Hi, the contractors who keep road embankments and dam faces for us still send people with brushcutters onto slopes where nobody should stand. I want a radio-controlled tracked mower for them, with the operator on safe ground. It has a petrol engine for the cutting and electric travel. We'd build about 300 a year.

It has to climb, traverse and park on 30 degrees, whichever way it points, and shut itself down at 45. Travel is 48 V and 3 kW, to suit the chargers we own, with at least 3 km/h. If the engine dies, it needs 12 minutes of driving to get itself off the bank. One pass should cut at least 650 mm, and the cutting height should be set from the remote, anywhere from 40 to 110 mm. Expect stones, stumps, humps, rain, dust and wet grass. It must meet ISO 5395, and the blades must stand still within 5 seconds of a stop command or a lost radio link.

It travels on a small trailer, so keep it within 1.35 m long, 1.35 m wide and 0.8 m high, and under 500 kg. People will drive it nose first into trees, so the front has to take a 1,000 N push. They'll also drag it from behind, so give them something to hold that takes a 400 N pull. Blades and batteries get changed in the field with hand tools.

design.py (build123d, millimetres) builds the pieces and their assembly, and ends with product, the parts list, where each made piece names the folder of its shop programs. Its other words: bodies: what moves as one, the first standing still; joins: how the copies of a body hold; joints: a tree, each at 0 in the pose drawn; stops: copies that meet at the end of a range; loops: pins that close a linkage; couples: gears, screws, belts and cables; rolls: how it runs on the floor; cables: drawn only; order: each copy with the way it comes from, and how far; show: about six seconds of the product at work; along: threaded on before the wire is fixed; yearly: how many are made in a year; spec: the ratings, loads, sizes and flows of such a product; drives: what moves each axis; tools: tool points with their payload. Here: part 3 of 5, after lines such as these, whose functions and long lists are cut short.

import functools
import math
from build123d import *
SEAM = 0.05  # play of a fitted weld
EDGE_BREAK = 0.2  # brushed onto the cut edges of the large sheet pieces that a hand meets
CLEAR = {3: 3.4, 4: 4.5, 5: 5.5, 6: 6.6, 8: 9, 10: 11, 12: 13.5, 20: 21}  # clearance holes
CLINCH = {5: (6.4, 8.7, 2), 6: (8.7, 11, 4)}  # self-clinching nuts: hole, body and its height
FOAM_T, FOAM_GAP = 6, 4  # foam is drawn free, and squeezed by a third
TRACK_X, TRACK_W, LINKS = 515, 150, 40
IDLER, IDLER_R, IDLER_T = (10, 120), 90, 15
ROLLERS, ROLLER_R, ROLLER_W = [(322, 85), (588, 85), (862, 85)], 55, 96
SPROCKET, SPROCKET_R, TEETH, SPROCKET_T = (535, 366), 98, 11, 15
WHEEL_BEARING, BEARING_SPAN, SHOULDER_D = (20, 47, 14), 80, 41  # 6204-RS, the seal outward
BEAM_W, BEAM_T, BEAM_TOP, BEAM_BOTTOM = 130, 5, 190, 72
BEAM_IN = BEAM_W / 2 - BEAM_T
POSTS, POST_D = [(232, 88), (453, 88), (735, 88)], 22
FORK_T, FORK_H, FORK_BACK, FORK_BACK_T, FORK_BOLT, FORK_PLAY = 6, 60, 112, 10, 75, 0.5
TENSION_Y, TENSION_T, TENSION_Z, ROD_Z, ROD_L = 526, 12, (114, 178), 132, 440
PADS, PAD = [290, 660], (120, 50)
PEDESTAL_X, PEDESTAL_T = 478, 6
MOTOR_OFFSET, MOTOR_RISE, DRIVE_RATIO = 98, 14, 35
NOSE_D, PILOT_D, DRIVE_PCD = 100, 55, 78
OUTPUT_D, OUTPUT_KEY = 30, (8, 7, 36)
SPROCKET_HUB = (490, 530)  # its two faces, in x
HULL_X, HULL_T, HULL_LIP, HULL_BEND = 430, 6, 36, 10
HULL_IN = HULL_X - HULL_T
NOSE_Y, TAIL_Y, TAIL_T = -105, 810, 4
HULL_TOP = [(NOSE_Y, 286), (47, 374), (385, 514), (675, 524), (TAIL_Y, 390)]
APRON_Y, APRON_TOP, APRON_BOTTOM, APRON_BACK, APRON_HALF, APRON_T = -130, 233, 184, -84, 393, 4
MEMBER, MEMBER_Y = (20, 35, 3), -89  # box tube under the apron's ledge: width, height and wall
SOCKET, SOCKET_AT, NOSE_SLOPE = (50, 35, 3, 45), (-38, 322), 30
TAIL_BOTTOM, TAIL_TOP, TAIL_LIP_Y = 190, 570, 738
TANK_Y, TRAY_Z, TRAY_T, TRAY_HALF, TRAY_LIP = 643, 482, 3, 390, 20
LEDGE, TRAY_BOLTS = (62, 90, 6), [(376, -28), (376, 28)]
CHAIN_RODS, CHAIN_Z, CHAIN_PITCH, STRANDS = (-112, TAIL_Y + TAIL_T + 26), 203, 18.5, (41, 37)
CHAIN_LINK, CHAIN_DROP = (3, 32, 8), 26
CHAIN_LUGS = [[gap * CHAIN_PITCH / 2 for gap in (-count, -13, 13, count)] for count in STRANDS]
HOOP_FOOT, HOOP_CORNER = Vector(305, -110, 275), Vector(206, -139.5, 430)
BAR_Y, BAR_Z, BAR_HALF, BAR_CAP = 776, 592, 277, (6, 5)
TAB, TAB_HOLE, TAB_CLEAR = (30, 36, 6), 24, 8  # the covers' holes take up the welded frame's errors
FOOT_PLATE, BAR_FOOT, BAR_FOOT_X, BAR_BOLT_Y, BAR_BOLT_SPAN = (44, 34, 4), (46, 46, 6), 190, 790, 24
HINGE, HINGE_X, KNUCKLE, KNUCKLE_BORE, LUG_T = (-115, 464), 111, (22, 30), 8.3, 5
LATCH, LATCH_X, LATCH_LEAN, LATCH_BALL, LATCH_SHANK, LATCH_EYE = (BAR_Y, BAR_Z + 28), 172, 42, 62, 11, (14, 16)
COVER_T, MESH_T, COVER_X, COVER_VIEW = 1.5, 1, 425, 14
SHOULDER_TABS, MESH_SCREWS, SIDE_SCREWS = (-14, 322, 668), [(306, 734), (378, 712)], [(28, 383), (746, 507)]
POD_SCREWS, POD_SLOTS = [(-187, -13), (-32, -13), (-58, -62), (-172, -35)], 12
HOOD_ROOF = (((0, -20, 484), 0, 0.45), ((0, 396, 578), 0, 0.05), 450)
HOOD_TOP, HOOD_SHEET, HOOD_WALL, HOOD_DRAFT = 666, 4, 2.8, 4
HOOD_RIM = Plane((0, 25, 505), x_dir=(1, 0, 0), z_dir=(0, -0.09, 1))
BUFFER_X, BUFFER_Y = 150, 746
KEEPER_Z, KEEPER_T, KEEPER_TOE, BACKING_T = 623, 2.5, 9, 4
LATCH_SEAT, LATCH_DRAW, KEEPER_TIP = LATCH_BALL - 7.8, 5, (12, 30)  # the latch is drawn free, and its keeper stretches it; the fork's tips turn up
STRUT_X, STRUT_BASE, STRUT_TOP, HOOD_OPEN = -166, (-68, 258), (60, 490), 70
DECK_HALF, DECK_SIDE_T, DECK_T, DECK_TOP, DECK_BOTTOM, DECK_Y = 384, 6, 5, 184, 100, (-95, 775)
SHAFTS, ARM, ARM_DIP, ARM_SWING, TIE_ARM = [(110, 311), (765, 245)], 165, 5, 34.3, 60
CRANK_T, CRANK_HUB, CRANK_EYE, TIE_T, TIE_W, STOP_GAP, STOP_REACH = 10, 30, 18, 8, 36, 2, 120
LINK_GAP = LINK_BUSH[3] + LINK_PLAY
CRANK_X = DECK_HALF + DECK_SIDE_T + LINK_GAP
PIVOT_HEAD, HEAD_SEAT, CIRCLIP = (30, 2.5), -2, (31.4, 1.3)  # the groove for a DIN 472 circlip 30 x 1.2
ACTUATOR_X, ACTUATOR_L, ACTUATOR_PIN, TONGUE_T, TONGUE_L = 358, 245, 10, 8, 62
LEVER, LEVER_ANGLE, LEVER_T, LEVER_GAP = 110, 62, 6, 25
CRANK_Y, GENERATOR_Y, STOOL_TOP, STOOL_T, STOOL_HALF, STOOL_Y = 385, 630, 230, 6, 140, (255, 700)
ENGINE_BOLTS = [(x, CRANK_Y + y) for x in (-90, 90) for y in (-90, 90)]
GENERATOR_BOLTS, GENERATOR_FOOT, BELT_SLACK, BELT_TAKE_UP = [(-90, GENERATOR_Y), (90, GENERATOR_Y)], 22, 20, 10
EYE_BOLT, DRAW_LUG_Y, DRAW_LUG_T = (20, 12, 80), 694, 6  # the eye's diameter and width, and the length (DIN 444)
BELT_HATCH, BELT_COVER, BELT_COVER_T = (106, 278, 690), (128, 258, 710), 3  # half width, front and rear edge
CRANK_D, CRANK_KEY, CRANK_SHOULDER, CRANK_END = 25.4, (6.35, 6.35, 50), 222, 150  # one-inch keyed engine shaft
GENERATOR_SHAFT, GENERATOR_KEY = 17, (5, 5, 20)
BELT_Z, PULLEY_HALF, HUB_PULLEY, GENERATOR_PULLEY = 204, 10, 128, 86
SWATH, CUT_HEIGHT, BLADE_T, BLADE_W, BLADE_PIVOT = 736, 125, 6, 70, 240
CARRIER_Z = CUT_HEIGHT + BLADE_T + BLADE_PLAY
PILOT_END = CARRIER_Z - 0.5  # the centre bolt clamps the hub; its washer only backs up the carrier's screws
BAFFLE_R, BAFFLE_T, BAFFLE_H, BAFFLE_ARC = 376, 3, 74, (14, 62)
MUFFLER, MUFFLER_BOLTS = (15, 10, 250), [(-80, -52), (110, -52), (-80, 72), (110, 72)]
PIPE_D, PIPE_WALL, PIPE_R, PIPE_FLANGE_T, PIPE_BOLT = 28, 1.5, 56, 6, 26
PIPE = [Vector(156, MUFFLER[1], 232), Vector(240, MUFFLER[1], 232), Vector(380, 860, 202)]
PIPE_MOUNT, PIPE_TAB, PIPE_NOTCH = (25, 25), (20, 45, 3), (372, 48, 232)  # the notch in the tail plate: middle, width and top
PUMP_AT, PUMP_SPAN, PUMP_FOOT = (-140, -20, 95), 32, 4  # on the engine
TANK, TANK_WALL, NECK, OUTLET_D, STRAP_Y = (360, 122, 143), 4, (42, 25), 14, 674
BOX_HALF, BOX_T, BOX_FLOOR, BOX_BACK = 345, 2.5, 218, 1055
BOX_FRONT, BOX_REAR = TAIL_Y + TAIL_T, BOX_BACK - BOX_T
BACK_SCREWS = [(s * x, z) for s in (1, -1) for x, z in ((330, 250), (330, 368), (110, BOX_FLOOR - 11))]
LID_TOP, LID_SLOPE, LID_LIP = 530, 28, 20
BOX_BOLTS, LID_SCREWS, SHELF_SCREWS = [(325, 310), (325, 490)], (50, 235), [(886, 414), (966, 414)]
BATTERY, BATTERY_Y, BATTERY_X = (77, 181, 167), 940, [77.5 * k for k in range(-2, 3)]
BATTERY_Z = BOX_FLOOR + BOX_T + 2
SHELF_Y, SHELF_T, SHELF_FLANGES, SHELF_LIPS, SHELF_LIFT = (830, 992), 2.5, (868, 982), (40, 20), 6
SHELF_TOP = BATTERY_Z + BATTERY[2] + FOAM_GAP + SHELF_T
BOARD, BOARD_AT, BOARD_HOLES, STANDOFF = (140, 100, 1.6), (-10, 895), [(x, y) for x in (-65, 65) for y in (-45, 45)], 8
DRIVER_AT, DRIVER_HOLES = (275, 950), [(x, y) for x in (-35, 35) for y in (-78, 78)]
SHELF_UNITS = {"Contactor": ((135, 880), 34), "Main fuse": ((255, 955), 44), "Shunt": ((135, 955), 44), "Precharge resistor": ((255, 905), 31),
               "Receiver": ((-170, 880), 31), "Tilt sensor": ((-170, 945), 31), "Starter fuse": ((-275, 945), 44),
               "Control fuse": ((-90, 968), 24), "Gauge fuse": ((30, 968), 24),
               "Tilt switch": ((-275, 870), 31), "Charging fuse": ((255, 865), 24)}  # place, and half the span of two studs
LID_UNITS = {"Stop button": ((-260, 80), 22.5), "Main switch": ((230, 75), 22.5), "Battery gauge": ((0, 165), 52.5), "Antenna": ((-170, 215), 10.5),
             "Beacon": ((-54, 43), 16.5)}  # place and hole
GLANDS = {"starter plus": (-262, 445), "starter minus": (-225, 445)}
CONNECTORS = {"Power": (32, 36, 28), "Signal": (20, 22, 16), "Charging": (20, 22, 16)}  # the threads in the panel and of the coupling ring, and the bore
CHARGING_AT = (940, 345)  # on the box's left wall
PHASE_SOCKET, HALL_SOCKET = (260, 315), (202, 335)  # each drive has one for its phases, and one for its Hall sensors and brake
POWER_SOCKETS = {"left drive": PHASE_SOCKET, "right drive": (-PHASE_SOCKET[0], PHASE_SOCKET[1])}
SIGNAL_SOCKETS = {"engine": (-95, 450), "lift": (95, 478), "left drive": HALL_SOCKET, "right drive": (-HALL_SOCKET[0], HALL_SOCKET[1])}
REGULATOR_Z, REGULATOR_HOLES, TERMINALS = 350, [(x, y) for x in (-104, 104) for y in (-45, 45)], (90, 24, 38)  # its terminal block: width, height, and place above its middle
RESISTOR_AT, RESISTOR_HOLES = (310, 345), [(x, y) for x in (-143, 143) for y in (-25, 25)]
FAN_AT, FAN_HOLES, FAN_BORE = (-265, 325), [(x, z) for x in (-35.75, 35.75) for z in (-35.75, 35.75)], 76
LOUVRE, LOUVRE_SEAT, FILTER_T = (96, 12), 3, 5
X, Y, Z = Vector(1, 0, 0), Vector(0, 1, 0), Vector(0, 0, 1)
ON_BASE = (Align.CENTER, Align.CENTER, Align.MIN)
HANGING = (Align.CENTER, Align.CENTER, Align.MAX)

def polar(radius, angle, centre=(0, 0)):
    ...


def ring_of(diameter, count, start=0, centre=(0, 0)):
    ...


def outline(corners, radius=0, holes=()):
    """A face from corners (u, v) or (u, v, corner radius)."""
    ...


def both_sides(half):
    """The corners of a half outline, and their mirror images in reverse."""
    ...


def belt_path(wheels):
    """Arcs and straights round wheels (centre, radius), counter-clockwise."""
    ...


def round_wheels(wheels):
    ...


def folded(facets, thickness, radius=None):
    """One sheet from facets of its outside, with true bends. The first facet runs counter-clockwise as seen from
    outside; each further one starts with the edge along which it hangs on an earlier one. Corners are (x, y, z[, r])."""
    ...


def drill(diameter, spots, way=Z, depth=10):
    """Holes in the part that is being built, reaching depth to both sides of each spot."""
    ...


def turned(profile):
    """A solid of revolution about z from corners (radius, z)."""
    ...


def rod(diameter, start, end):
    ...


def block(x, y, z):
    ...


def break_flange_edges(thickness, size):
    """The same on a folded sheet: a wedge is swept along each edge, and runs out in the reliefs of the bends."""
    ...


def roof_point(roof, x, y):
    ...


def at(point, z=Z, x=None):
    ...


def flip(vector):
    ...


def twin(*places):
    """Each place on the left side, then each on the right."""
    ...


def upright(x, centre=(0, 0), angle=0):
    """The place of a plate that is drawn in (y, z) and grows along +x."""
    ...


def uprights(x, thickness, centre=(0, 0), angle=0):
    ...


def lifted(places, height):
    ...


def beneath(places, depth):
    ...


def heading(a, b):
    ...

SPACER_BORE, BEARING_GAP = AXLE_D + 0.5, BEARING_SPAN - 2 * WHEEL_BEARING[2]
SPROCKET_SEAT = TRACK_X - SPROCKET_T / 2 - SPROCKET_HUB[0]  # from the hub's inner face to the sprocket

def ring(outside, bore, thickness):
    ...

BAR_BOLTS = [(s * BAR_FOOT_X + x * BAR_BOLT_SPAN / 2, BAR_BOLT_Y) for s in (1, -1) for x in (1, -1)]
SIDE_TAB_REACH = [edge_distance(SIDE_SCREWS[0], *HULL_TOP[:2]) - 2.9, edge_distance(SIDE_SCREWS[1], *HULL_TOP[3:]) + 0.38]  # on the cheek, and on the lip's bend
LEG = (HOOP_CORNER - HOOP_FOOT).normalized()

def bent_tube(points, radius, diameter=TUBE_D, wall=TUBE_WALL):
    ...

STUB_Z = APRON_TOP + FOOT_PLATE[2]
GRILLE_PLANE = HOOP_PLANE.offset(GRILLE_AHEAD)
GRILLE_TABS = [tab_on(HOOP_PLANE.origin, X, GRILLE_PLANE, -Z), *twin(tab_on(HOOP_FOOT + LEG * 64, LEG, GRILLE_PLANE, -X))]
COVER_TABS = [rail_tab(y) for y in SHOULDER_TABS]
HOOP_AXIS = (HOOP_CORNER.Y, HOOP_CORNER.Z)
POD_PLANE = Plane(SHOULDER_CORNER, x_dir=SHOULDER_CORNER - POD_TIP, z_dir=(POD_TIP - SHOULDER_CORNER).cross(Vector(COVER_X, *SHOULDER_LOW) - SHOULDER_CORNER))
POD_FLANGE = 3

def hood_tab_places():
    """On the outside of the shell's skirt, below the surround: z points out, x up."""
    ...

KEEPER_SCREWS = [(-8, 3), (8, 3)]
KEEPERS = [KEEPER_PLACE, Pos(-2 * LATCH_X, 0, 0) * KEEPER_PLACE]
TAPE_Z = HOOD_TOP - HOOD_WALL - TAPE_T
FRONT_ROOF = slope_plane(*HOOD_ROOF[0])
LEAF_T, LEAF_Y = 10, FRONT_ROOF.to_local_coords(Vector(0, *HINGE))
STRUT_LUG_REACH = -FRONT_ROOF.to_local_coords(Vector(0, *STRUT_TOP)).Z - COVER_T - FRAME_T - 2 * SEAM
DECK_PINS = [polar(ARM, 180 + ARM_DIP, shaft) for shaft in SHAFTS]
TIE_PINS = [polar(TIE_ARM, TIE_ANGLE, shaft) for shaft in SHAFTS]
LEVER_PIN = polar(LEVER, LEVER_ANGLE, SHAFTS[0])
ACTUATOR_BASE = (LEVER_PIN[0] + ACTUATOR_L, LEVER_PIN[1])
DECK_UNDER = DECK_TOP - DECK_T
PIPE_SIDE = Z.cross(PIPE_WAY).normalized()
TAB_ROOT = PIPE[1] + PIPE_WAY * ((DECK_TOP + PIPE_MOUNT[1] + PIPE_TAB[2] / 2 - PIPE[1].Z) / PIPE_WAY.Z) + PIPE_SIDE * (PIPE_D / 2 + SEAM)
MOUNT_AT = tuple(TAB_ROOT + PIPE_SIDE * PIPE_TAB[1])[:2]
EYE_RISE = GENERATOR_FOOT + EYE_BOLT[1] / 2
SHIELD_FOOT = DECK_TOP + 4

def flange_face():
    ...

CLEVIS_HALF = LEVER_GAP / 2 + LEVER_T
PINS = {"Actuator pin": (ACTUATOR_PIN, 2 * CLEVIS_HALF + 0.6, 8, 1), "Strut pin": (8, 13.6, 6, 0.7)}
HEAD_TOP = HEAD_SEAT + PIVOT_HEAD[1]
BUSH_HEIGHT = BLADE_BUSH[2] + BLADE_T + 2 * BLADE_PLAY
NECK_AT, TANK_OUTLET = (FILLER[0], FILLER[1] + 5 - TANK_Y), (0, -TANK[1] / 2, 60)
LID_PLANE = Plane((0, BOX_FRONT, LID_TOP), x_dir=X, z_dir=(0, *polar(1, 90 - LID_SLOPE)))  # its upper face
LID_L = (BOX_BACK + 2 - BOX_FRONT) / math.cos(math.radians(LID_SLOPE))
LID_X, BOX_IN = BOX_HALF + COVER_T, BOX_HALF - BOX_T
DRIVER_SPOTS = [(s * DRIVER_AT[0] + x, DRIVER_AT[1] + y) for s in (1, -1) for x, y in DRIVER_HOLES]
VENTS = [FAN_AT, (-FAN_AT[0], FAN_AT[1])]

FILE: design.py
def make_box_lid(edge_break=EDGE_BREAK):
    """Its front lip presses the seal on the tail plate."""
    front = FOAM_GAP / math.cos(math.radians(LID_SLOPE))
    corners = [Vector(-LID_X, front), Vector(LID_X, front), Vector(LID_X, LID_L + 3), Vector(-LID_X, LID_L + 3)]
    down, plumb = Z * -LID_LIP, Vector(0, *polar(18, -90 + LID_SLOPE))
    lips = [(corners[1] + Y * 6, corners[2] - Y * 4), (corners[0] + Y * 6, corners[3] - Y * 4)]
    ends = [(corners[0] + X * 6, corners[1] - X * 6), (corners[2] - X * 4, corners[3] + X * 4)]
    with BuildPart() as lid:
        add(folded([corners, *([p, q, (*(q + down), 12), (*(p + down + Y * 12), 3)] for p, q in lips), *([a, b, (*(b + plumb), 3), (*(a + plumb), 3)] for a, b in ends)], COVER_T))
        for spot, hole in LID_UNITS.values():
            drill(hole, [spot])
        drill(6, [(s * LID_X, along, -13) for along in LID_SCREWS for s in (1, -1)], X)
        break_flange_edges(COVER_T, edge_break)
    return lid.part


def make_controller_board():
    with BuildPart() as board:
        with BuildSketch():
            RectangleRounded(*BOARD[:2], 2)
            with Locations(*BOARD_HOLES):
                Circle(1.6, mode=Mode.SUBTRACT)
        extrude(amount=BOARD[2])
    return board.part


# ---------------------------------------------------------------- bought parts

ACROSS = {3: 5.5, 4: 7, 5: 8, 6: 10, 8: 13, 10: 16, 11.11: 15.9, 12: 18, 20: 30}  # spanner sizes
WASHERS = {4: (4.3, 9, 0.8), 5: (5.3, 10, 1), 6: (6.4, 12, 1.6), 8: (8.4, 16, 1.6), 10: (10.5, 20, 2), 12: (13, 24, 2.5), 20: (21, 37, 3)}  # ISO 7089
NUTS = {4: (3.2, 5), 5: (4.7, 6.2), 6: (5.2, 7), 8: (6.8, 9.2), 10: (8.4, 11.4), 12: (10.8, 14.4), 20: (18, 24)}  # height, plain and with a nylon insert


def hexagon(across, low, high):
    with BuildPart() as prism:
        with BuildSketch(Plane.XY.offset(low)):
            RegularPolygon(across / 2, 6, major_radius=False)
        extrude(amount=high - low)
    return prism.part


def hex_bolt(d, length):
    with BuildPart() as bolt:
        add(hexagon(ACROSS[d], 0, {5: 3.5, 6: 4, 8: 5.3, 10: 6.4, 11.11: 7.1, 12: 7.5, 20: 12.5}[d]))
        Cylinder(d / 2, length, align=HANGING)
    return bolt.part


def socket_screw(head, d, length, key):
    """head: corners (radius, z) from its underside to its top."""
    with BuildPart() as screw:
        add(turned([(0, -length), (d / 2, -length), *head, (0, head[-1][1])]))
        add(hexagon(key, head[-1][1] - 0.35 * d, head[-1][1]), mode=Mode.SUBTRACT)
    return screw.part


def cap_screw(d, length):
    across, key = {4: (7, 3), 5: (8.5, 4), 6: (10, 5), 8: (13, 6), 10: (16, 8)}[d]
    return socket_screw([(d / 2, 0), (across / 2, 0), (across / 2, d)], d, length, key)


def button_screw(d, length):
    across, high, key = {3: (5.7, 1.65, 2), 4: (7.6, 2.2, 2.5), 5: (9.5, 2.75, 3), 6: (10.5, 3.3, 4)}[d]
    return socket_screw([(d / 2, 0), (across / 2, 0), (across / 2, 0.15 * high), (0.38 * across, 0.7 * high), (0.24 * across, high)], d, length, key)


def countersunk_screw(length):
    return socket_screw([(6, -7.44), (13.44, 0)], 12, length, 8)


def nut(d, lock=True):
    high, collar = NUTS[d]
    with BuildPart() as part:
        add(hexagon(ACROSS[d], 0, high))
        if lock:
            with Locations((0, 0, high)):
                Cone(0.47 * ACROSS[d], 0.4 * ACROSS[d], collar - high, align=ON_BASE)
        Cylinder(d / 2, collar, align=ON_BASE, mode=Mode.SUBTRACT)
    return part.part


def clinch_nut(d):
    shank, body, high = CLINCH[d]
    return fused(turned([(d / 2, -0.9), (shank / 2, -0.9), (shank / 2, 0), (body / 2, 0), (body / 2, high), (d / 2, high)]))


def washer(d):
    bore, outside, thickness = WASHERS[d]
    return ring(outside, bore, thickness)


def e_clip(groove):
    thickness = next(clip for *_, size, clip in PINS.values() if size == groove)
    with BuildPart() as clip:
        add(ring({8: 16, 6: 12}[groove], groove, thickness))
        Box(groove, 0.8 * groove, 5, align=(Align.MIN, Align.CENTER, Align.CENTER), mode=Mode.SUBTRACT)
    return clip.part


def fused(*solids, less=()):
    with BuildPart() as part:
        add(list(solids))
        if less:
            add(list(less), mode=Mode.SUBTRACT)
    return part.part


def rounded_block(x, y, z, radius, axis=Axis.Z):
    solid = block(x, y, z)
    return solid.fillet(radius, solid.edges().filter_by(axis))


def parallel_key(key):
    with BuildPart() as part:
        with BuildSketch(Plane.YZ):
            SlotOverall(key[2], key[0], rotation=90)
        extrude(amount=key[1])
    return part.part


def key_seat(bore, key, z):
    """The place of a key in a shaft along z; it stands out toward +x."""
    return Pos(bore / 2 - key[1] / 2 - 0.5, 0, z)


def make_nipple():
    """Flush grease nipple, DIN 3405."""
    return fused(hexagon(9, 0, 3), rod(8, (0, 0, -6), (0, 0, 0)), less=[rod(2.5, (0, 0, -6), (0, 0, 3))])


def flanged_bush(bore, seat, length, flange, thick):
    r = (seat + 0.04) / 2  # s7, as sold
    return turned([(bore / 2, thick), (flange / 2, thick), (flange / 2, 0), (r, 0), (r, -length), (bore / 2, -length)])


def make_circlip():
    outside, thickness = CIRCLIP[0], CIRCLIP[1] - 0.1
    eyes = [polar(outside / 2 - 2.7, turn) for turn in (-25, 25)]
    return fused(ring(outside, outside - 6, thickness), *(rod(4.8, (*eye, 0), (*eye, thickness)) for eye in eyes),
                 less=[block((0, outside), (-3.5, 3.5), (0, thickness)), *(rod(2, (*eye, 0), (*eye, thickness)) for eye in eyes)])


def make_generator_bolt():
    """Its square neck runs in the stool's slot, so that the nut is worked from above."""
    return fused(turned([(0, 0), (12, 0), (12, 1), (8, 3.8), (0, 5)]), block((-5.2, 5.2), (-5.2, 5.2), (-4, 0)), rod(10, (0, 0, -55), (0, 0, 0)))


def make_eye_bolt():
    eye, width, length = EYE_BOLT
    return fused(rod(eye, (0, 0, -width / 2), (0, 0, width / 2)), rod(10, (0, 0, 0), (0, length, 0)), less=[rod(10.2, (0, 0, -width), (0, 0, width))])


def make_pipe_mount():
    diameter, height = PIPE_MOUNT
    return fused(rod(diameter, (0, 0, 0), (0, 0, height)), rod(6, (0, 0, -6), (0, 0, 0)), less=[rod(6, (0, 0, height - 9), (0, 0, height))])


def make_chain_strand():
    """Four long links; the origin is the middle of the rod that the first one hangs on."""
    wire, pitch, gap = CHAIN_LINK
    with BuildPart() as link:
        path = Wire(belt_path([((0, y * (pitch - gap) / 2), (gap + wire) / 2) for y in (-1, 1)]))
        with BuildSketch(Plane(path @ 0, x_dir=Z, z_dir=path % 0)):
            RegularPolygon(wire / 2, 6, major_radius=False, rotation=0)
        sweep(path=path)
    return fused(*(at((0, 0, 3 - pitch / 2 - k * (pitch + 0.5)), *((Y, -X) if k % 2 else (X, Y))) * link.part for k in range(4)))


GEARBOX_FACE = PEDESTAL_X - PEDESTAL_T
DRIVE_KEY = key_seat(OUTPUT_D, OUTPUT_KEY, SPROCKET_HUB[0] + 19.5 - GEARBOX_FACE)
DRIVE_LEAD, HALL_LEAD = Vector(MOTOR_OFFSET + 84, 0, PHASE_SOCKET[0] - GEARBOX_FACE), Vector(MOTOR_OFFSET + 60, 0, -320)  # glands on the terminal box and on the brake's cover


def make_drive_case():
    """Gearbox, motor and brake; z is the output's axis from the mounting face, and the motor lies toward +x."""
    m = MOTOR_OFFSET
    case = Pos(0, 0, -130) * Solid.extrude(round_wheels([((0, 0), 62), ((m, 0), 68)]), Z * 78)
    ribbed = outline([polar(r, a + step, (m, 0)) for a in range(0, 360, 20) for r, step in ((57, 0), (63, 2), (63, 8), (57, 10))])
    return fused(case, rod(NOSE_D, (0, 0, -53), (0, 0, 0)), rod(PILOT_D, (0, 0, 0), (0, 0, 5)), Pos(0, 0, -290) * Solid.extrude(ribbed, Z * 163), rod(124, (m, 0, -300), (m, 0, -290)),
                 rod(108, (m, 0, -352), (m, 0, -300)), block((m + 50, m + 78), (-25, 25), (-245, -180)), rod(28, DRIVE_LEAD - X * 6, DRIVE_LEAD), rod(14, HALL_LEAD - X * 10, HALL_LEAD),
                 less=[rod(40.4, (0, 0, -60), (0, 0, 5)), *(rod(10, (*spot, -22), (*spot, 0)) for spot in ring_of(DRIVE_PCD, 4, 45))])


def make_drive_output():
    shoulder, end = (x - GEARBOX_FACE for x in (SPROCKET_HUB[0], SPROCKET_HUB[1] - 1))
    return fused(rod(40, (0, 0, -59.8), (0, 0, shoulder)), rod(OUTPUT_D - 0.04, (0, 0, shoulder), (0, 0, end)), less=[DRIVE_KEY * parallel_key(OUTPUT_KEY), rod(10, (0, 0, end - 26), (0, 0, end))])


ENGINE_KEY, DYNAMO_KEY = key_seat(CRANK_D, CRANK_KEY, 185 - STOOL_TOP), key_seat(GENERATOR_SHAFT, GENERATOR_KEY, 208 - STOOL_TOP)
EXHAUST_PORT, FUEL_INLET, PULSE_PORT, STARTER_STUDS = (62, -195, 75), Vector(-138, -150, 125), Vector(-152, 22, 48), [Vector(-160 + x, 124, 160) for x in (-12, 12)]
PUMP_HOLES = [Vector(PUMP_AT) + Y * y for y in (-PUMP_SPAN, PUMP_SPAN)]


def make_engine():
    """Vertical-shaft single, cylinder ahead; the origin is the crankshaft's axis in the mounting face."""
    fins = [rounded_block((-78, 78), (y, y + 4), (55, 185), 18, Axis.Y) for y in range(-215, -140, 12)]
    shroud = Pos(0, 0, 205) * Solid.extrude(round_wheels([((0, -150), 75), ((0, 0), 160)]), Z * 50)
    dome = turned([(0, 255), (160, 255), (160, 280), (135, 315), (100, 315), (92, 340), (0, 340)])
    return fused(rounded_block((-125, 125), (-125, 125), (0, 30), 30), rounded_block((-140, 140), (-140, 150), (30, 205), 70), rounded_block((-62, 62), (-226, -130), (62, 205), 14, Axis.Y), *fins,
                 rounded_block((-52, 52), (-250, -226), (72, 175), 16, Axis.Y), shroud, dome,
                 rounded_block((-205, -100), (-170, -20), (150, 270), 22), rod(46, (-120, -130, 125), (-60, -175, 125)),  # air filter and carburettor
                 rod(76, (-160, 75, 60), (-160, 75, 205)), rod(76, (120, 20, 75), (205, 20, 75)),  # starter and oil filter
                 rod(20, (130, -80, 60), (165, -80, 265)), block((40, EXHAUST_PORT[0] + 20), (-220, -170), (50, 100)),  # dipstick and exhaust flange
                 rod(7, FUEL_INLET, FUEL_INLET + X * 40), rod(7, PULSE_PORT, PULSE_PORT + X * 14), *(rod(8, stud, stud - Y * 20) for stud in STARTER_STUDS),
                 less=[rod(35.4, (0, 0, 0), (0, 0, 60)), *(rod(6, spot, spot + X * 12) for spot in PUMP_HOLES), *(rod(10, (x, y - CRANK_Y, 0), (x, y - CRANK_Y, 24)) for x, y in ENGINE_BOLTS), *(rod(8, (EXHAUST_PORT[0] + 20, y, 75), (EXHAUST_PORT[0], y, 75)) for y in (-212, -178))])


PUMP_BARBS, PUMP_REACH = {"inlet": 50, "outlet": 150, "pulse": 290}, 38  # their directions, from the rear over the top


def make_fuel_pump():
    """Worked by the crankcase's pulses; x points to the rear, y down."""
    barbs = [rod(7, (0, 0, 15), (*polar(PUMP_REACH, -turn), 15)) for turn in PUMP_BARBS.values()]
    return fused(Solid.extrude(round_wheels([((-PUMP_SPAN, 0), 8), ((0, 0), 24), ((PUMP_SPAN, 0), 8), ((0, 0), 24)]), Z * PUMP_FOOT), rod(46, (0, 0, PUMP_FOOT), (0, 0, 26)), *barbs,
                 less=[rod(CLEAR[6], (x, 0, 0), (x, 0, PUMP_FOOT)) for x in (-PUMP_SPAN, PUMP_SPAN)])


def make_crankshaft():
    shoulder, end = CRANK_SHOULDER - STOOL_TOP, CRANK_END - STOOL_TOP
    return fused(rod(35, (0, 0, shoulder), (0, 0, 59.8)), rod(CRANK_D - 0.04, (0, 0, end), (0, 0, shoulder)), less=[ENGINE_KEY * parallel_key(CRANK_KEY), rod(11.11, (0, 0, end), (0, 0, end + 35))])


MUFFLER_OUTLET = at(PIPE[0] - X, X, Y)


def make_muffler():
    """Canister, feet, header pipe and outlet flange, in the machine's frame."""
    (x, y, z), port = MUFFLER, Vector(EXHAUST_PORT) + (20, CRANK_Y, STOOL_TOP)
    with BuildPart() as pipe:
        with BuildLine() as path:
            FilletPolyline(port, port + X * 45, (port.X + 45, port.Y, z), (port.X + 45, y + 30, z), radius=18)
        with BuildSketch(Plane(port, z_dir=X)):
            Circle(10)
        sweep(path=path.wire())
    outlet = MUFFLER_OUTLET * Solid.extrude(flange_face(), Z * -12)
    feet = [solid for bx in (-80, 110) for solid in (block((bx - 14, bx + 14), (y - 74, y + 74), (DECK_TOP, SHIELD_FOOT)), block((bx - 2, bx + 2), (y - 30, y + 30), (SHIELD_FOOT, z)))]
    return fused(rod(96, (x - 130, y, z), (x + 130, y, z)), outlet, pipe.part, *feet, block((port.X, port.X + 6), (port.Y - 26, port.Y + 26), (port.Z - 16, port.Z + 16)),
                 less=[*(rod(CLEAR[8], (*spot, DECK_TOP), (*spot, SHIELD_FOOT)) for spot in MUFFLER_BOLTS),
                       *(MUFFLER_OUTLET * rod(d, (s, 0, 0), (s, 0, -16)) for d, s in ((8, -PIPE_BOLT), (8, PIPE_BOLT), (PIPE_D - 2 * PIPE_WALL, 0))),
                       *(rod(CLEAR[8], port + Y * s, port + Y * s + X * 6) for s in (-17, 17))])


GENERATOR_LEAD = Vector(12, -30, 166)


def make_generator():
    vents, ear = [rod(12, (*spot, 146), (*spot, 150)) for spot in ring_of(96, 12)[:7]], GENERATOR_BOLTS[1][0]
    return fused(Solid.extrude(round_wheels([((-ear, 0), 16), ((0, 0), 66), ((ear, 0), 16), ((0, 0), 66)]), Z * GENERATOR_FOOT), rod(136, (0, 0, GENERATOR_FOOT), (0, 0, 150)),
                 Pos(GENERATOR_LEAD) * rounded_block((-48, -8), (-18, 18), (-16, 15), 5), rod(24, GENERATOR_LEAD, GENERATOR_LEAD - X * 8),
                 less=[rod(25.4, (0, 0, 0), (0, 0, 40)), *vents, *(rod(CLEAR[10], (x, 0, 0), (x, 0, GENERATOR_FOOT)) for x in (-ear, ear))])


def make_generator_shaft():
    shoulder, end = CRANK_SHOULDER - STOOL_TOP, BELT_Z - 9 - STOOL_TOP
    return fused(rod(25, (0, 0, shoulder), (0, 0, 39.8)), rod(GENERATOR_SHAFT - 0.04, (0, 0, end), (0, 0, shoulder)), less=[DYNAMO_KEY * parallel_key(GENERATOR_KEY), rod(6, (0, 0, end), (0, 0, end + 18))])


def pin_hole(z):
    return rod(ACTUATOR_PIN, (-25, 0, z), (25, 0, z))


def make_actuator_case():
    """z runs from the rear pin to the rod; the motor lies toward +y."""
    return fused(block((-CLEVIS_HALF, CLEVIS_HALF), (-12, 12), (-11, 22)), Pos(0, 0, 22) * Solid.extrude(round_wheels([((0, 0), 21), ((0, 45), 25)]), Z * 42), rod(38, (0, 0, 64), (0, 0, 218)), rod(46, (0, 45, 64), (0, 45, 160)),
                 less=[rod(24.4, (0, 0, 100), (0, 0, 218)), block((-TONGUE_T / 2 - 0.25, TONGUE_T / 2 + 0.25), (-20, 20), (-20, 22)), pin_hole(0)])


def make_actuator_rod():
    return fused(rod(24, (0, 0, 100.2), (0, 0, ACTUATOR_L + 11)), less=[pin_hole(ACTUATOR_L)])


STRUT_L = math.dist(STRUT_BASE, STRUT_TOP)
STRUT_RAISED = polar(math.dist(HINGE, STRUT_TOP), heading(HINGE, STRUT_TOP) + HOOD_OPEN, HINGE)
STRUT_STROKE, STRUT_SWING = math.dist(STRUT_BASE, STRUT_RAISED) - STRUT_L, heading(STRUT_BASE, STRUT_RAISED) - heading(STRUT_BASE, STRUT_TOP)


def strut_eye(z):
    return rod(18, (-4, 0, z), (4, 0, z))


def make_strut_rod():
    return fused(strut_eye(0), rod(7, (0, 0, 5), (0, 0, 14)), rod(8, (0, 0, 14), (0, 0, STRUT_L - 35)), less=[rod(8, (-5, 0, 0), (5, 0, 0))])


def make_strut_barrel():
    return fused(strut_eye(STRUT_L), rod(7, (0, 0, STRUT_L - 30), (0, 0, STRUT_L - 5)), rod(18, (0, 0, 50), (0, 0, STRUT_L - 26)),
                 less=[rod(8, (-5, 0, STRUT_L), (5, 0, STRUT_L)), rod(8.2, (0, 0, 50), (0, 0, STRUT_L - 33))])


def make_latch():
    """Rubber draw latch with a T handle; z runs from its eye to its ball."""
    eye, width = LATCH_EYE
    return fused(rod(eye, (-width / 2, 0, 0), (width / 2, 0, 0)), rod(LATCH_SHANK, (0, 0, 4), (0, 0, LATCH_BALL + 16)), turned([(0, LATCH_SEAT), (9, LATCH_SEAT), (11, LATCH_BALL - 2), (10, LATCH_BALL + 6), (6, LATCH_BALL + 12), (0, LATCH_BALL + 12)]),
                 at((0, 0, LATCH_BALL + 17), X) * turned([(0, -29), (3.5, -28), (7.5, -6), (7.5, 6), (3.5, 28), (0, 29)]), less=[rod(5.2, (-width, 0, 0), (width, 0, 0))])


BUFFER_H = roof_point(HOOD_ROOF, 0, BUFFER_Y - 5).Z - COVER_T - TAIL_TOP + 0.5  # the shut hood presses it

def make_buffer():
    return turned([(0, -6), (2, -6), (2, 0), (7, 0), (5, BUFFER_H), (0, BUFFER_H)])


def make_fuel_cap():
    """A dished top with a notched rim; the vent valve stands in its middle."""
    with BuildPart() as cap:
        add(turned([(0, -10), (18, -10), (18, 0), (35, 0), (35, 13), (30, 22), (24, 22), (20, 17), (8, 17), (8, 23), (7, 24), (3, 24), (3, 20), (0, 20)]))
        with Locations((0, 0, 17)):
            with PolarLocations(28, 6):
                Box(18, 8, 10, align=ON_BASE, mode=Mode.SUBTRACT)
        with Locations((0, 0, 10)):
            with PolarLocations(38, 6):
                Cylinder(7, 20, align=ON_BASE, mode=Mode.SUBTRACT)
    return cap.part


GROMMET_FLANGE = 2


def make_tank_grommet():
    r = OUTLET_D / 2 + 0.2  # drawn free; the tank's hole and the elbow's stem squeeze it
    return turned([(4, GROMMET_FLANGE), (9.5, GROMMET_FLANGE), (9.5, 0), (r, 0), (r, -TANK_WALL), (r + 0.6, -TANK_WALL), (r - 0.6, -TANK_WALL - 3), (4, -TANK_WALL - 3)])


def make_fuel_elbow():
    return fused(turned([(0, -24), (3, -24), (3, -10), (3.6, -10), (4.3, -9), (4.3, 0), (8, 0), (8, 3), (5, 3), (5, 14), (0, 14)]), rod(7, (0, 0, 9), (-22, 0, 9)),
                 less=[rod(4, (0, 0, -24), (0, 0, 11)), rod(4, (0, 0, 9), (-22, 0, 9))])


def make_fuel_pickup():
    """A limp hose with a weighted strainer, which falls to the tank's lowest corner; drawn in the tank's frame."""
    (_, front, high), low = TANK_OUTLET, TANK_WALL + 6.2
    points = [(0, front + 10, high), (0, 10, high), (-100, 10, low), (-135, 10, low)]
    return fused(bent_tube([Vector(point) for point in points], 30, 9, 1.6), at(points[-1], -X) * turned([(2.9, 0), (6, 0), (6, 28), (2.9, 28)]))


TERMINAL_X, TERMINAL_Y, TERMINAL_TOP = 28, 79, BATTERY[2] - 2


def make_battery():
    """The 181 x 77 x 167 block, with its terminals sunk in two corners."""
    width, depth, height = BATTERY
    case, spots = block((-width / 2, width / 2), (-depth / 2, depth / 2), (0, height)), [(x, TERMINAL_Y, height - 14) for x in (-TERMINAL_X, TERMINAL_X)]
    return fused(fused(case.fillet(3, case.edges()), less=[Pos(spot) * block((-12, 12), (-13, 13), (0, 15)) for spot in spots]), *(rod(12, spot, (*spot[:2], TERMINAL_TOP)) for spot in spots))


DRIVER_TERMINALS = {"plus": ((-16, -78, 24), -Y), "control": ((16, -78, 24), -Y), "minus": ((0, 78, 24), Y), "Hall": ((33, -57, 50), Z),
                    **{phase: ((x, -57, 50), Z) for phase, x in zip("UVW", (-33, -11, 11))}}  # the end of each stud or socket, and where it points


def make_motor_driver():
    fins = [block((x, x + 3), (-44, 68), (40, 54)) for x in range(-44, 45, 12)]
    terminals = [at(spot, way) * (block((-7, 7), (-5, 5), (-10, 0)) if name in ("control", "Hall") else rod(10, (0, 0, -10), (0, 0, 0))) for name, (spot, way) in DRIVER_TERMINALS.items()]
    return fused(block((-48, 48), (-86, 86), (0, 4)), block((-48, 48), (-68, 68), (4, 40)), *fins, *terminals, less=[rod(CLEAR[5], (*spot, 0), (*spot, 4)) for spot in DRIVER_HOLES])


def shelf_unit(name, *solids):
    """A unit on a base with two screw holes."""
    span = SHELF_UNITS[name][1]
    return fused(rounded_block((-span - 6, span + 6), (-12, 12), (0, 3), 4), *solids, less=[rod(CLEAR[4], (x, 0, 0), (x, 0, 3)) for x in (-span, span)])


def studs(height):
    return [rod(8, (x, 0, height), (x, 0, height + 10)) for x in (-15, 15)]


def make_contactor():
    return shelf_unit("Contactor", rod(52, (0, 0, 0), (0, 0, 52)), *studs(52))


def bolt_down_unit(name):
    return shelf_unit(name, block((-34, 34), (-13, 13), (0, 16)), *studs(16))


def blade_fuse(name):
    return shelf_unit(name, rounded_block((-16, 16), (-9, 9), (0, 16), 2))


def make_precharge_resistor():
    return shelf_unit("Precharge resistor", rounded_block((-24, 24), (-8, 8), (0, 16), 2, Axis.X))


SOCKET_END, SOCKET_FLOOR, SOCKET_REAR, SPOUT = 18, 6, 18, Vector(42, 0, 31)
PHASE_POLES = [polar(8, turn) for turn in (120, 0, -120)]


def receptacle(kind):
    """The threaded barrel and keyed bore of a socket, on its flange at z = 0."""
    _, barrel, bore = (size / 2 for size in CONNECTORS[kind])
    return fused(turned([(0, 0), (barrel + 4, 0), (barrel + 4, 4), (barrel, 4), (barrel, SOCKET_END), (bore, SOCKET_END), (bore, SOCKET_FLOOR), (0, SOCKET_FLOOR)]),
                 less=[block((0, bore + 1.5), (-1.6, 1.6), (SOCKET_FLOOR, SOCKET_END))])


def panel_socket(kind):
    neck = CONNECTORS[kind][0] / 2
    return fused(receptacle(kind), turned([(0, 0), (neck, 0), (neck, -14), (neck - 2, -14), (neck - 2, -SOCKET_REAR), (0, -SOCKET_REAR)]))


def cable_plug(kind, *shell):
    """Coupling ring and keyed insert, as they stand on the socket."""
    _, barrel, bore = (size / 2 for size in CONNECTORS[kind])
    low, top = SOCKET_FLOOR + 1, SOCKET_END + 4
    return fused(turned([(0, low), (bore - 0.2, low), (bore - 0.2, SOCKET_END), (barrel, SOCKET_END), (barrel, low), (barrel + 4, low), (barrel + 4, top), (0, top)]),
                 block((0, bore + 1.2), (-1.3, 1.3), (low, SOCKET_END)), *shell)


def make_power_plug():
    return cable_plug("Power", turned([(0, 20), (18, 20), (18, 42), (14, 46), (0, 46)]), rod(25, (0, 0, SPOUT.Z), SPOUT))


def make_signal_plug():
    return cable_plug("Signal", turned([(0, 20), (10, 20), (10, 36), (7, SPOUT.X), (0, SPOUT.X)]))


REGULATOR_BOSS = (GENERATOR_LEAD.X - SPOUT.X, 76)  # the plug's spout lies straight behind the generator's gland, and above the fins
REGULATOR_SOCKET, REGULATOR_BASE, RESISTOR_FOOT = at((*REGULATOR_BOSS, 26), Y, X), 5, 3


def make_regulator():
    """Its fins stand in the engine bay, and its terminals reach through the tail plate into the box; y is up."""
    (width, height, rise), (middle, top) = TERMINALS, REGULATOR_BOSS
    fins = [block((x - 1.5, x + 1.5), (-60, 60), (22, 50)) for x in range(-90, 91, 10)]
    return fused(rounded_block((-112, 112), (-60, 60), (0, REGULATOR_BASE), 6), block((-93, 93), (-60, 60), (0, 22)), *fins, block((middle - 24, middle + 24), (36, top), (0, 50)), REGULATOR_SOCKET * receptacle("Power"),
                 rounded_block((-width / 2, width / 2), (rise - height / 2, rise + height / 2), (-15, 0), 3),
                 less=[rod(CLEAR[5], (*spot, 0), (*spot, REGULATOR_BASE)) for spot in REGULATOR_HOLES])


def make_brake_resistor():
    ribs = [block((-133, 133), (y - 2, y + 2), (38, 45)) for y in range(-36, 37, 12)]
    return fused(rounded_block((-150, 150), (-40, 40), (0, RESISTOR_FOOT), 5), block((-133, 133), (-40, 40), (0, 38)), *ribs,
                 less=[rod(CLEAR[5], (*spot, 0), (*spot, RESISTOR_FOOT)) for spot in RESISTOR_HOLES])


def make_receiver():
    return shelf_unit("Receiver", rounded_block((-23, 23), (-17, 17), (0, 16), 3))


def make_tilt_sensor():
    return shelf_unit("Tilt sensor", rounded_block((-23, 23), (-20, 20), (0, 22), 4))


def make_tilt_switch():
    """In series with the stop button, past the controller."""
    return shelf_unit("Tilt switch", rounded_block((-23, 23), (-20, 20), (0, 22), 4))


NECKS, PANEL_NUT = {name: hole - 0.5 for name, (_, hole) in LID_UNITS.items()}, 5


def panel_nut(name):
    return fused(hexagon(NECKS[name] + 7, 0, PANEL_NUT), less=[rod(NECKS[name], (0, 0, 0), (0, 0, PANEL_NUT))])


def panel_unit(name, collar, head, depth):
    """A unit with a threaded neck in the lid, whose upper face is z = 0."""
    r = NECKS[name] / 2
    return turned([(0, -depth), (r, -depth), (r, 0), (collar / 2, 0), *head, (0, head[-1][1])])


def make_stop_button():
    return panel_unit("Stop button", 30, [(15, 8), (9, 10), (9, 16), (20, 18), (20, 25), (12, 30)], 40)


def make_main_switch():
    return fused(panel_unit("Main switch", 44, [(22, 4), (10, 6), (10, 14)], 40), rounded_block((-24, 24), (-4, 4), (13, 28), 3))


def make_battery_gauge():
    return panel_unit("Battery gauge", 58, [(29, 3), (26, 5)], 22)


def make_antenna():
    return panel_unit("Antenna", 16, [(8, 10), (5, 14), (3.5, 85)], 12)


def make_beacon():
    """Its swivel foot is set upright."""
    lamp = turned([(0, 0), (9, 0), (9, 36), (32, 42), (32, 60), (30, 62), (30, 92), (25, 102), (12, 106), (0, 106)])
    return fused(panel_unit("Beacon", 44, [(22, 4), (14, 7), (14, 20), (9, 26)], 12), Pos(0, 0, 16) * Rot(LID_SLOPE, 0, 0) * lamp)


def make_lid_seal():
    return fused(block((3 - BOX_IN, BOX_IN - 3), (0, FOAM_T), (-4, 4)))


def make_fan():
    return fused(rounded_block((-40, 40), (-40, 40), (0, 25), 4),
                 less=[*(Solid.extrude(outline([polar(18, a), polar(37, a + 8), polar(38, a + 28), polar(37, a + 48), polar(18, a + 40)]), Z * 25) for a in range(0, 360, 60)), *(rod(CLEAR[4], (*spot, 0), (*spot, 25)) for spot in FAN_HOLES)])


def filter_face(grow):
    """A square with its corners cut off for the screws."""
    return outline(both_sides([(x + grow, y + grow * math.copysign(1, y)) for x, y in ((22, -40), (40, -22), (40, 22), (22, 40))]))


def make_louvre():
    """Its slats shed water outward, and it holds a filter mat against the box; y is down."""
    size, depth = LOUVRE
    slats = [Solid.extrude(Plane.YZ.offset(-42) * outline([(y, FILTER_T), (y + 2, FILTER_T), (y + 10, depth), (y + 8, depth)]), X * 84) for y in range(-41, 35, 8)]
    frame = fused(rounded_block((-size / 2, size / 2), (-size / 2, size / 2), (0, depth), 5), less=[Solid.extrude(filter_face(0), Z * depth)])
    return fused(frame, *slats, less=[rod(d, (*spot, low), (*spot, depth)) for spot in FAN_HOLES for d, low in ((CLEAR[4], 0), (8.5, LOUVRE_SEAT))])


def make_filter_mat():
    return fused(Solid.extrude(filter_face(-0.2), Z * FILTER_T))


def lock_nut(thread, across):
    return fused(hexagon(across, 0, 5), less=[rod(thread, (0, 0, 0), (0, 0, 5))])


def make_gland():
    return fused(hexagon(24, 0, 5), turned([(0, -10), (10, -10), (10, 5), (12, 7), (12, 20), (9, 26), (0, 26)]), less=[rod(13, (0, 0, -10), (0, 0, 26))])


# ---------------------------------------------------------------- where each copy stands

HOME = [Location()]
WHEELS = twin(*(at((TRACK_X, *centre), X, Y) for centre in (IDLER, *ROLLERS)))  # idler and three rollers; left, then right
IDLERS, ROLLER_PLACES = WHEELS[::4], [place for k, place in enumerate(WHEELS) if k % 4]
BEAMS = [Pos(TRACK_X, 0, 0), Pos(-TRACK_X, 0, 0)]
DRIVES = twin(at((GEARBOX_FACE, *SPROCKET), X, (0, *polar(1, MOTOR_RISE))))
SPROCKET_HUBS = lifted(DRIVES, SPROCKET_HUB[0] - GEARBOX_FACE)
POST_PLACES = twin(*(at((TRACK_X, *centre), X, Y) for centre in POSTS))
FORK_BOLTS = twin(at((TRACK_X, IDLER[0] + FORK_BOLT, IDLER[1]), X, Y))
TENSIONERS = [at((x, TENSION_Y, ROD_Z), -Y, X) for x in (TRACK_X, -TRACK_X)]
ROD_ENDS = lifted(TENSIONERS, TENSION_Y - IDLER[0] - FORK_BACK + FORK_BACK_T)
BOSSES = twin(*(at((HULL_X, *shaft), X, -Z) for shaft in SHAFTS))
LINK_PINS = twin(*(at((CRANK_X, *pin), -X, Y) for pin in DECK_PINS), *(at((CRANK_X + CRANK_T, *pin), X, Y) for pin in TIE_PINS))
CRANK_EDGE = 180 + ARM_DIP - math.degrees(math.acos((CRANK_HUB - CRANK_EYE) / ARM))  # where the long arm's upper edge faces
STOP_AT = polar(STOP_REACH, CRANK_EDGE + 90, polar(CRANK_HUB + STOP_GAP, CRANK_EDGE, SHAFTS[1]))
LIFT_STOPS = [at((s * (HULL_IN - SEAM), *STOP_AT), (0, *polar(s, CRANK_EDGE - 90)), X * -s) * Pos(0, 0, -CRANK_T / 2) for s in (1, -1)]
ACTUATOR = at((ACTUATOR_X, *ACTUATOR_BASE), -Y, X)
ACTUATOR_PINS = [at((ACTUATOR_X - CLEVIS_HALF, *pin), -X, -Z) for pin in (ACTUATOR_BASE, LEVER_PIN)]
ENGINE, GENERATOR = Pos(0, CRANK_Y, STOOL_TOP), Pos(0, GENERATOR_Y, STOOL_TOP)
STOOL_PLACES, SLOT_PLACES = ([at((*spot, STOOL_TOP - STOOL_T), -Z, X) for spot in spots] for spots in (ENGINE_BOLTS, GENERATOR_BOLTS))
EYES = [Pos(*spot, STOOL_TOP + EYE_RISE) for spot in GENERATOR_BOLTS]
PUMP = ENGINE * at(PUMP_AT, -X, Y)
MOUNT = Pos(*MOUNT_AT, DECK_TOP)
BLADES = [Pos(0, CRANK_Y, CUT_HEIGHT) * Rot(0, 0, turn) * Pos(BLADE_PIVOT, 0, 0) for turn in (0, 180)]
BLADE_BUSHES = lifted(BLADES, CARRIER_Z - CUT_HEIGHT - BUSH_HEIGHT)
STRUT = at((STRUT_X, *STRUT_BASE), (0, *polar(1, heading(STRUT_BASE, STRUT_TOP))), X)
STRUT_PINS = [at((STRUT_X + 4, *pin), X, Y) for pin in (STRUT_BASE, STRUT_TOP)]
CHAIN_ENDS = [lugs[-1] + 2 for lugs in CHAIN_LUGS]
CHAIN_ROD_L = [round(2 * (end + 9.75)) for end in CHAIN_ENDS]
CHAIN_PLACES = [at((0, y, CHAIN_Z), X, Y) for y in CHAIN_RODS]
FEET = twin(at((HOOP_FOOT.X, HOOP_FOOT.Y, APRON_TOP), Z, X))
BAR_PLACES = [at((*spot, TAIL_TOP - TAIL_T), -Z, X) for spot in BAR_BOLTS]
HINGES, LATCHES = twin(at((HINGE_X, *HINGE), X, Y)), twin(at((LATCH_X, *LATCH), X, Y))
HINGE_HALF, LATCH_HALF = KNUCKLE[1] / 2 + 0.5, LATCH_EYE[1] / 2 + 0.3
KEEPER_PLACES = [keeper * Pos(*spot, KEEPER_T) for keeper in KEEPERS for spot in KEEPER_SCREWS]
HOOD_TAB_PLACES = twin(*hood_tab_places())
POD_PLACES = twin(*(POD_PLANE.location * Pos(*spot, POD_FLANGE) for spot in POD_SCREWS))
COVER_SCREWS = twin(*lifted(COVER_TABS, COVER_T + MESH_T), *(at((COVER_X, *spot), X, Y) for spot in SIDE_SCREWS))
BOX_PLACES = twin(*(at((x, BOX_FRONT + BOX_T, z), Y, X) for x, z in BOX_BOLTS))
SHELF_PLACES = twin(*(at((BOX_HALF, *spot), X, Y) for spot in SHELF_SCREWS))
FAN = at((FAN_AT[0], BOX_REAR, FAN_AT[1]), -Y, X)
FAN_PLACES = [FAN * Pos(*spot, 25) for spot in FAN_HOLES]
CHARGING = at((BOX_HALF, *CHARGING_AT), X, Y)
LOUVRES = [at((x, BOX_BACK, z), Y, X) for x, z in VENTS]
INLET_PLACES, OUTLET_PLACES = ([louvre * Pos(*spot, LOUVRE_SEAT) for spot in FAN_HOLES] for louvre in LOUVRES)
DRIVERS = [Pos(s * DRIVER_AT[0], DRIVER_AT[1], BOX_FLOOR + BOX_T) for s in (1, -1)]
REGULATOR, RESISTOR = at((0, TAIL_Y, REGULATOR_Z), -Y, X), at((-HULL_IN, *RESISTOR_AT), X, Y)
GLAND_PLACES, POWER_PLACES, SIGNAL_PLACES = ([at((x, TAIL_Y, z), -Y, Z) for x, z in spots.values()] for spots in (GLANDS, POWER_SOCKETS, SIGNAL_SOCKETS))
POWER_PLUGS = [*POWER_PLACES, REGULATOR * REGULATOR_SOCKET]
TRAY_PLACES = twin(*(Pos(x, TANK_Y + y, TRAY_Z) for x, y in TRAY_BOLTS))
DRIVER_PLACES = [Pos(*spot, BOX_FLOOR + BOX_T + 4) for spot in DRIVER_SPOTS]
BACK_PLACES = [at((x, BOX_BACK, z), Y, X) for x, z in BACK_SCREWS]
TANK_PLACE = Pos(0, TANK_Y, TRAY_Z)
OUTLET = TANK_PLACE * at(TANK_OUTLET, -Y, X)
FUEL_CAP, ELBOW = TANK_PLACE * Pos(*NECK_AT, TANK[2] + NECK[1]), OUTLET * Pos(0, 0, GROMMET_FLANGE)
BOARD_Z = SHELF_TOP - SHELF_T + STANDOFF
LEAF_BACK = math.sqrt((KNUCKLE[0] / 2 + SEAM) ** 2 - (LEAF_Y.Z - LEAF_T - SEAM) ** 2)


def each_end(places, reach):
    """For each place, one at +reach along its axis that points on, and one at -reach that points back."""
    return [end for place in places for end in (*lifted([place], reach), *beneath([place], reach))]


def side_tab(k, edge):
    turn = heading(*edge)
    return uprights(COVER_X - COVER_T - TAB[2], TAB[2], polar(-SIDE_TAB_REACH[k], turn + 90, SIDE_SCREWS[k]), turn)


S235, S355, DC01 = "mild steel S235", "structural steel S355", "steel DC01"
STAINLESS = ("stainless steel 304", "stainless steel")
BLACK, GREY, ORANGE, PALE, ZINC = "#1c1c1e paint", "#5a5b5e paint", "#ff7a45 paint", "#b4b6b8 paint", "zinc steel"

MADE = {  # material, finish, places
    "Hull side left": (S355, BLACK, HOME), "Hull side right": (S355, BLACK, HOME),
    "Apron": (S235, BLACK, HOME), "Tail plate": (S235, BLACK, HOME), "Tank tray": (S235, BLACK, HOME),
    "Tray ledge": (S235, BLACK, twin(Pos(HULL_IN - SEAM, TANK_Y, TRAY_Z - TRAY_T - LEDGE[2]))), "Lift stop": (S355, BLACK, LIFT_STOPS),
    "Cheek left": (S235, BLACK, HOME), "Cheek right": (S235, BLACK, HOME),
    "Socket": (S235, BLACK, twin(at((HULL_X + SEAM + SOCKET[1] / 2, *SOCKET_AT), (0, *polar(1, NOSE_SLOPE - 90)), X))),
    "Chain lug": (S235, BLACK, [*(upright(x - 2, (CHAIN_RODS[0], APRON_TOP - APRON_T - SEAM), 180) for x in CHAIN_LUGS[0]), *(upright(x - 2, (BOX_FRONT + SEAM, CHAIN_Z), -90) for x in CHAIN_LUGS[1])]),
    "Front side tab": (S235, BLACK, side_tab(0, HULL_TOP[:2])), "Rear side tab": (S235, BLACK, side_tab(1, HULL_TOP[3:])),
    "Strut foot": (S235, BLACK, [upright(STRUT_X - 9.3, (STRUT_BASE[0], STRUT_BASE[1]))]),
    "Pivot boss": (S235, BLACK, BOSSES),
    "Actuator tongue": (S235, BLACK, [upright(ACTUATOR_X - TONGUE_T / 2, ACTUATOR_BASE)]),
    "Actuator gusset": (S235, BLACK, [Pos(ACTUATOR_X + TONGUE_T / 2 + SEAM, ACTUATOR_BASE[0], ACTUATOR_BASE[1] - TONGUE_T / 2)]),
    "Beam pad": (S235, BLACK, twin(*(at((HULL_X, y, BEAM_TOP - 12 - PAD[1] / 2), X, Y) for y in PADS))),
    "Track beam left": (S235, BLACK, BEAMS[:1]), "Track beam right": (S235, BLACK, BEAMS[1:]),
    "Tension plate": (S235, BLACK, lifted(TENSIONERS, -TENSION_T)),
    "Pedestal left": (S235, BLACK, HOME), "Pedestal right": (S235, BLACK, HOME),
    "Beam cover left": (S235, BLACK, BEAMS[:1]), "Beam cover right": (S235, BLACK, BEAMS[1:]),
    "Beam post": (S235, ZINC, POST_PLACES),
    "Fork cheek": (S235, BLACK, [upright(x + side, IDLER) for x in (TRACK_X, -TRACK_X) for side in (BEAM_IN - FORK_PLAY - FORK_T, FORK_PLAY - BEAM_IN)]),
    "Fork back": (S235, BLACK, [at((x, IDLER[0] + FORK_BACK, IDLER[1]), -Y, X) for x in (TRACK_X, -TRACK_X)]),
    "Idler hub": (S235, BLACK, IDLERS), "Idler disc": (S235, BLACK, lifted(IDLERS, -IDLER_T / 2)),
    "Roller": ("steel C45", BLACK, ROLLER_PLACES), "Axle": ("steel C45", ZINC, WHEELS),
    "Bearing spacer": (S235, ZINC, lifted(WHEELS, -BEARING_GAP / 2)),
    "Idler spacer": (S235, ZINC, each_end(IDLERS, BEARING_SPAN / 2)), "Roller spacer": (S235, ZINC, each_end(ROLLER_PLACES, BEARING_SPAN / 2)),
    "Sprocket hub": ("steel C45", "blackened steel", SPROCKET_HUBS), "Sprocket": ("wear steel 450 HB", "#3c3c3e paint", lifted(SPROCKET_HUBS, SPROCKET_SEAT)),
    "End washer": ("wear steel 450 HB", "blackened steel", [*lifted(SPROCKET_HUBS, SPROCKET_HUB[1] - SPROCKET_HUB[0]), at((0, CRANK_Y, PILOT_END), -Z, X)]),
    "Deck top": (S235, BLACK, HOME), "Deck side": (S235, BLACK, uprights(DECK_HALF, DECK_SIDE_T)), "Engine stool": (S235, BLACK, HOME),
    "Baffle": (S235, BLACK, [Pos(0, CRANK_Y, DECK_UNDER - BAFFLE_H - SEAM) * Rot(0, 0, turn) for turn in (BAFFLE_ARC[0], 180 - BAFFLE_ARC[1])]),
    "Belt cover": (S235, BLACK, [Pos(0, 0, DECK_UNDER - BELT_COVER_T), at((0, 0, DECK_UNDER), -Z, -X)]),
    "Draw lug": (S235, BLACK, [at((x, DRAW_LUG_Y, STOOL_TOP + SEAM), -Y, X) for x, _ in GENERATOR_BOLTS]),
    "Heat shield": (*STAINLESS, HOME), "Tail pipe": (*STAINLESS, HOME), "Pipe flange": (*STAINLESS, [MUFFLER_OUTLET]),
    "Pipe tab": (*STAINLESS, [at(TAB_ROOT - Z * PIPE_TAB[2] / 2, Z, PIPE_SIDE.cross(Z))]),
    "Blade hub": ("steel C45", ZINC, [Pos(0, CRANK_Y, BELT_Z)]), "Generator pulley": ("steel C45", ZINC, [Pos(0, GENERATOR_Y, BELT_Z)]),
    "Blade carrier": (S355, ZINC, [Pos(0, CRANK_Y, CARRIER_Z)]), "Blade": ("wear steel 450 HB", "blackened steel", BLADES), "Blade bush": ("alloy steel 42CrMo4", "blackened steel", BLADE_BUSHES),
    "Cross shaft": (S355, BLACK, [upright(0, shaft) for shaft in SHAFTS]),
    "Crank": (S355, BLACK, [place for shaft in SHAFTS for place in uprights(CRANK_X, CRANK_T, shaft)]),
    "Lift lever": (S355, BLACK, [upright(ACTUATOR_X + x, SHAFTS[0], LEVER_ANGLE) for x in (-CLEVIS_HALF, LEVER_GAP / 2)]),
    "Tie rod": (S235, ZINC, uprights(CRANK_X + CRANK_T + LINK_GAP, TIE_T, TIE_PINS[0], heading(*SHAFTS))),
    "Link pin": ("steel C45", ZINC, LINK_PINS), "Actuator pin": ("steel C45", ZINC, ACTUATOR_PINS), "Strut pin": ("steel C45", ZINC, STRUT_PINS),
    "Pivot pin": ("steel C45", "blackened steel", lifted(BOSSES, HEAD_TOP)),
    "Fuel tank": ("HDPE", "black plastic", [TANK_PLACE]), "Tank strap": (DC01, ZINC, HOME),
    "Hoop": (S235, ORANGE, HOME), "Rail left": (S235, ORANGE, HOME), "Rail right": (S235, ORANGE, HOME),
    "Hoop stub": (S235, ORANGE, twin(at((HOOP_FOOT.X, HOOP_FOOT.Y, STUB_Z), Z, (LEG.X, LEG.Y, 0)))), "Foot plate": (S235, ORANGE, FEET),
    "Rear bar": (S235, ORANGE, [Pos(0, BAR_Y, BAR_Z)]), "Bar cap": (S235, ORANGE, twin(at((BAR_HALF + SEAM, BAR_Y, BAR_Z), X, Y))),
    "Bar foot": (S235, ORANGE, [Pos(x, BAR_BOLT_Y, TAIL_TOP) for x in (BAR_FOOT_X, -BAR_FOOT_X)]),
    "Handle": (S235, ORANGE, HOME),
    "Tab": (S235, ORANGE, GRILLE_TABS + twin(*COVER_TABS)),
    "Hinge lug": (S235, ORANGE, [upright(s * HINGE_X + x, HOOP_AXIS, heading(HOOP_AXIS, HINGE)) for s in (1, -1) for x in (HINGE_HALF, -HINGE_HALF - LUG_T)]),
    "Latch lug": (S235, ORANGE, [upright(s * LATCH_X + x, (BAR_Y, BAR_Z), 90) for s in (1, -1) for x in (LATCH_HALF, -LATCH_HALF - 3)]),
    "Grille": (DC01, BLACK, [GRILLE_PLANE.location]),
    "Shoulder top left": (DC01, GREY, HOME), "Shoulder top right": (DC01, GREY, HOME),
    "Shoulder side left": (DC01, GREY, HOME), "Shoulder side right": (DC01, GREY, HOME),
    "Shoulder mesh left": (DC01, ORANGE, HOME), "Shoulder mesh right": (DC01, ORANGE, HOME),
    "Side mesh": (DC01, ORANGE, uprights(COVER_X - COVER_T - MESH_T - 0.1, MESH_T)),
    "Pod left": ("ASA", "#4a4b4e plastic", [POD_PLANE.location]), "Pod right": ("ASA", "#4a4b4e plastic", [at(flip(POD_PLANE.origin), flip(POD_PLANE.z_dir), -flip(POD_PLANE.x_dir))]),
    "Surround": (DC01, BLACK, HOME), "Hood frame": (S355, BLACK, HOME), "Recess wall": (DC01, BLACK, HOME), "Hood mesh": (DC01, BLACK, HOME),
    "Hood tab": (S235, BLACK, HOOD_TAB_PLACES),
    "Hinge leaf": (S235, BLACK, [FRONT_ROOF.location * Pos(x, LEAF_Y.Y + LEAF_BACK, SEAM) for x in (HINGE_X, -HINGE_X)]),
    "Hinge knuckle": (S235, BLACK, lifted(HINGES, -KNUCKLE[1] / 2)),
    "Strut lug": (S235, BLACK, [upright(STRUT_X - 9.3, tuple(Vector(0, *STRUT_TOP) + FRONT_ROOF.z_dir * STRUT_LUG_REACH)[1:], 180 + math.degrees(math.atan(HOOD_ROOF[0][2])))]),
    "Hood shell": ("ASA", "#e4e5e7 plastic", [HOOD_RIM.location]),
    "Intake panel": (DC01, ORANGE, [Pos(0, 0, TAPE_Z - COVER_T)]),
    "Keeper": (*STAINLESS, KEEPERS), "Keeper backing": (S235, ZINC, lifted(KEEPERS, -HOOD_WALL - BACKING_T)),
    "Box floor": (DC01, PALE, HOME), "Box back": (DC01, PALE, HOME), "Battery stop": (DC01, PALE, [Pos(0, BOX_REAR - SEAM, BATTERY_Z + 6)]), "Box side left": (DC01, PALE, HOME), "Box side right": (DC01, PALE, HOME),
    "Battery tray": (DC01, PALE, [Pos(0, BATTERY_Y, BATTERY_Z - 2)]), "Shelf": (DC01, ZINC, HOME), "Box lid": (DC01, "#303134 paint", [LID_PLANE.location]),
    "Foam pad": ("foam", "black foam", [Pos(0, y, z + FOAM_GAP - FOAM_T) for y, z in ((BATTERY_Y - 20, BATTERY_Z + BATTERY[2]), (STRAP_Y, TRAY_Z + TANK[2]))]),
    "Controller board": ("FR4", "green", [Pos(*BOARD_AT, BOARD_Z)]),
    "Cross member": (S235, BLACK, [Pos(0, MEMBER_Y, APRON_TOP - APRON_T - SEAM - MEMBER[1] / 2)]),
}

DRIVE_UNIT = "geared brushless motor 48 V 1.5 kW, 151 N m at 86 rpm, gearbox 35:1, spring-applied brake 8 N m, Hall encoder"
ENGINE_UNIT = "petrol engine 608 cm3 11.8 kW, vertical shaft, governed at 2450 rpm, with 12 V starter, start and ignition relays, fuel solenoid, charging coil and throttle servo"
GENERATOR_UNIT = "permanent-magnet generator 56 V 3 kW, three-phase"
ACTUATOR_UNIT = "linear actuator 12 V 48 W 3000 N, stroke 65, self-locking lead screw, limit switches and potentiometer"
STRUT_UNIT = "gas spring 18/8 120 N with end damping"
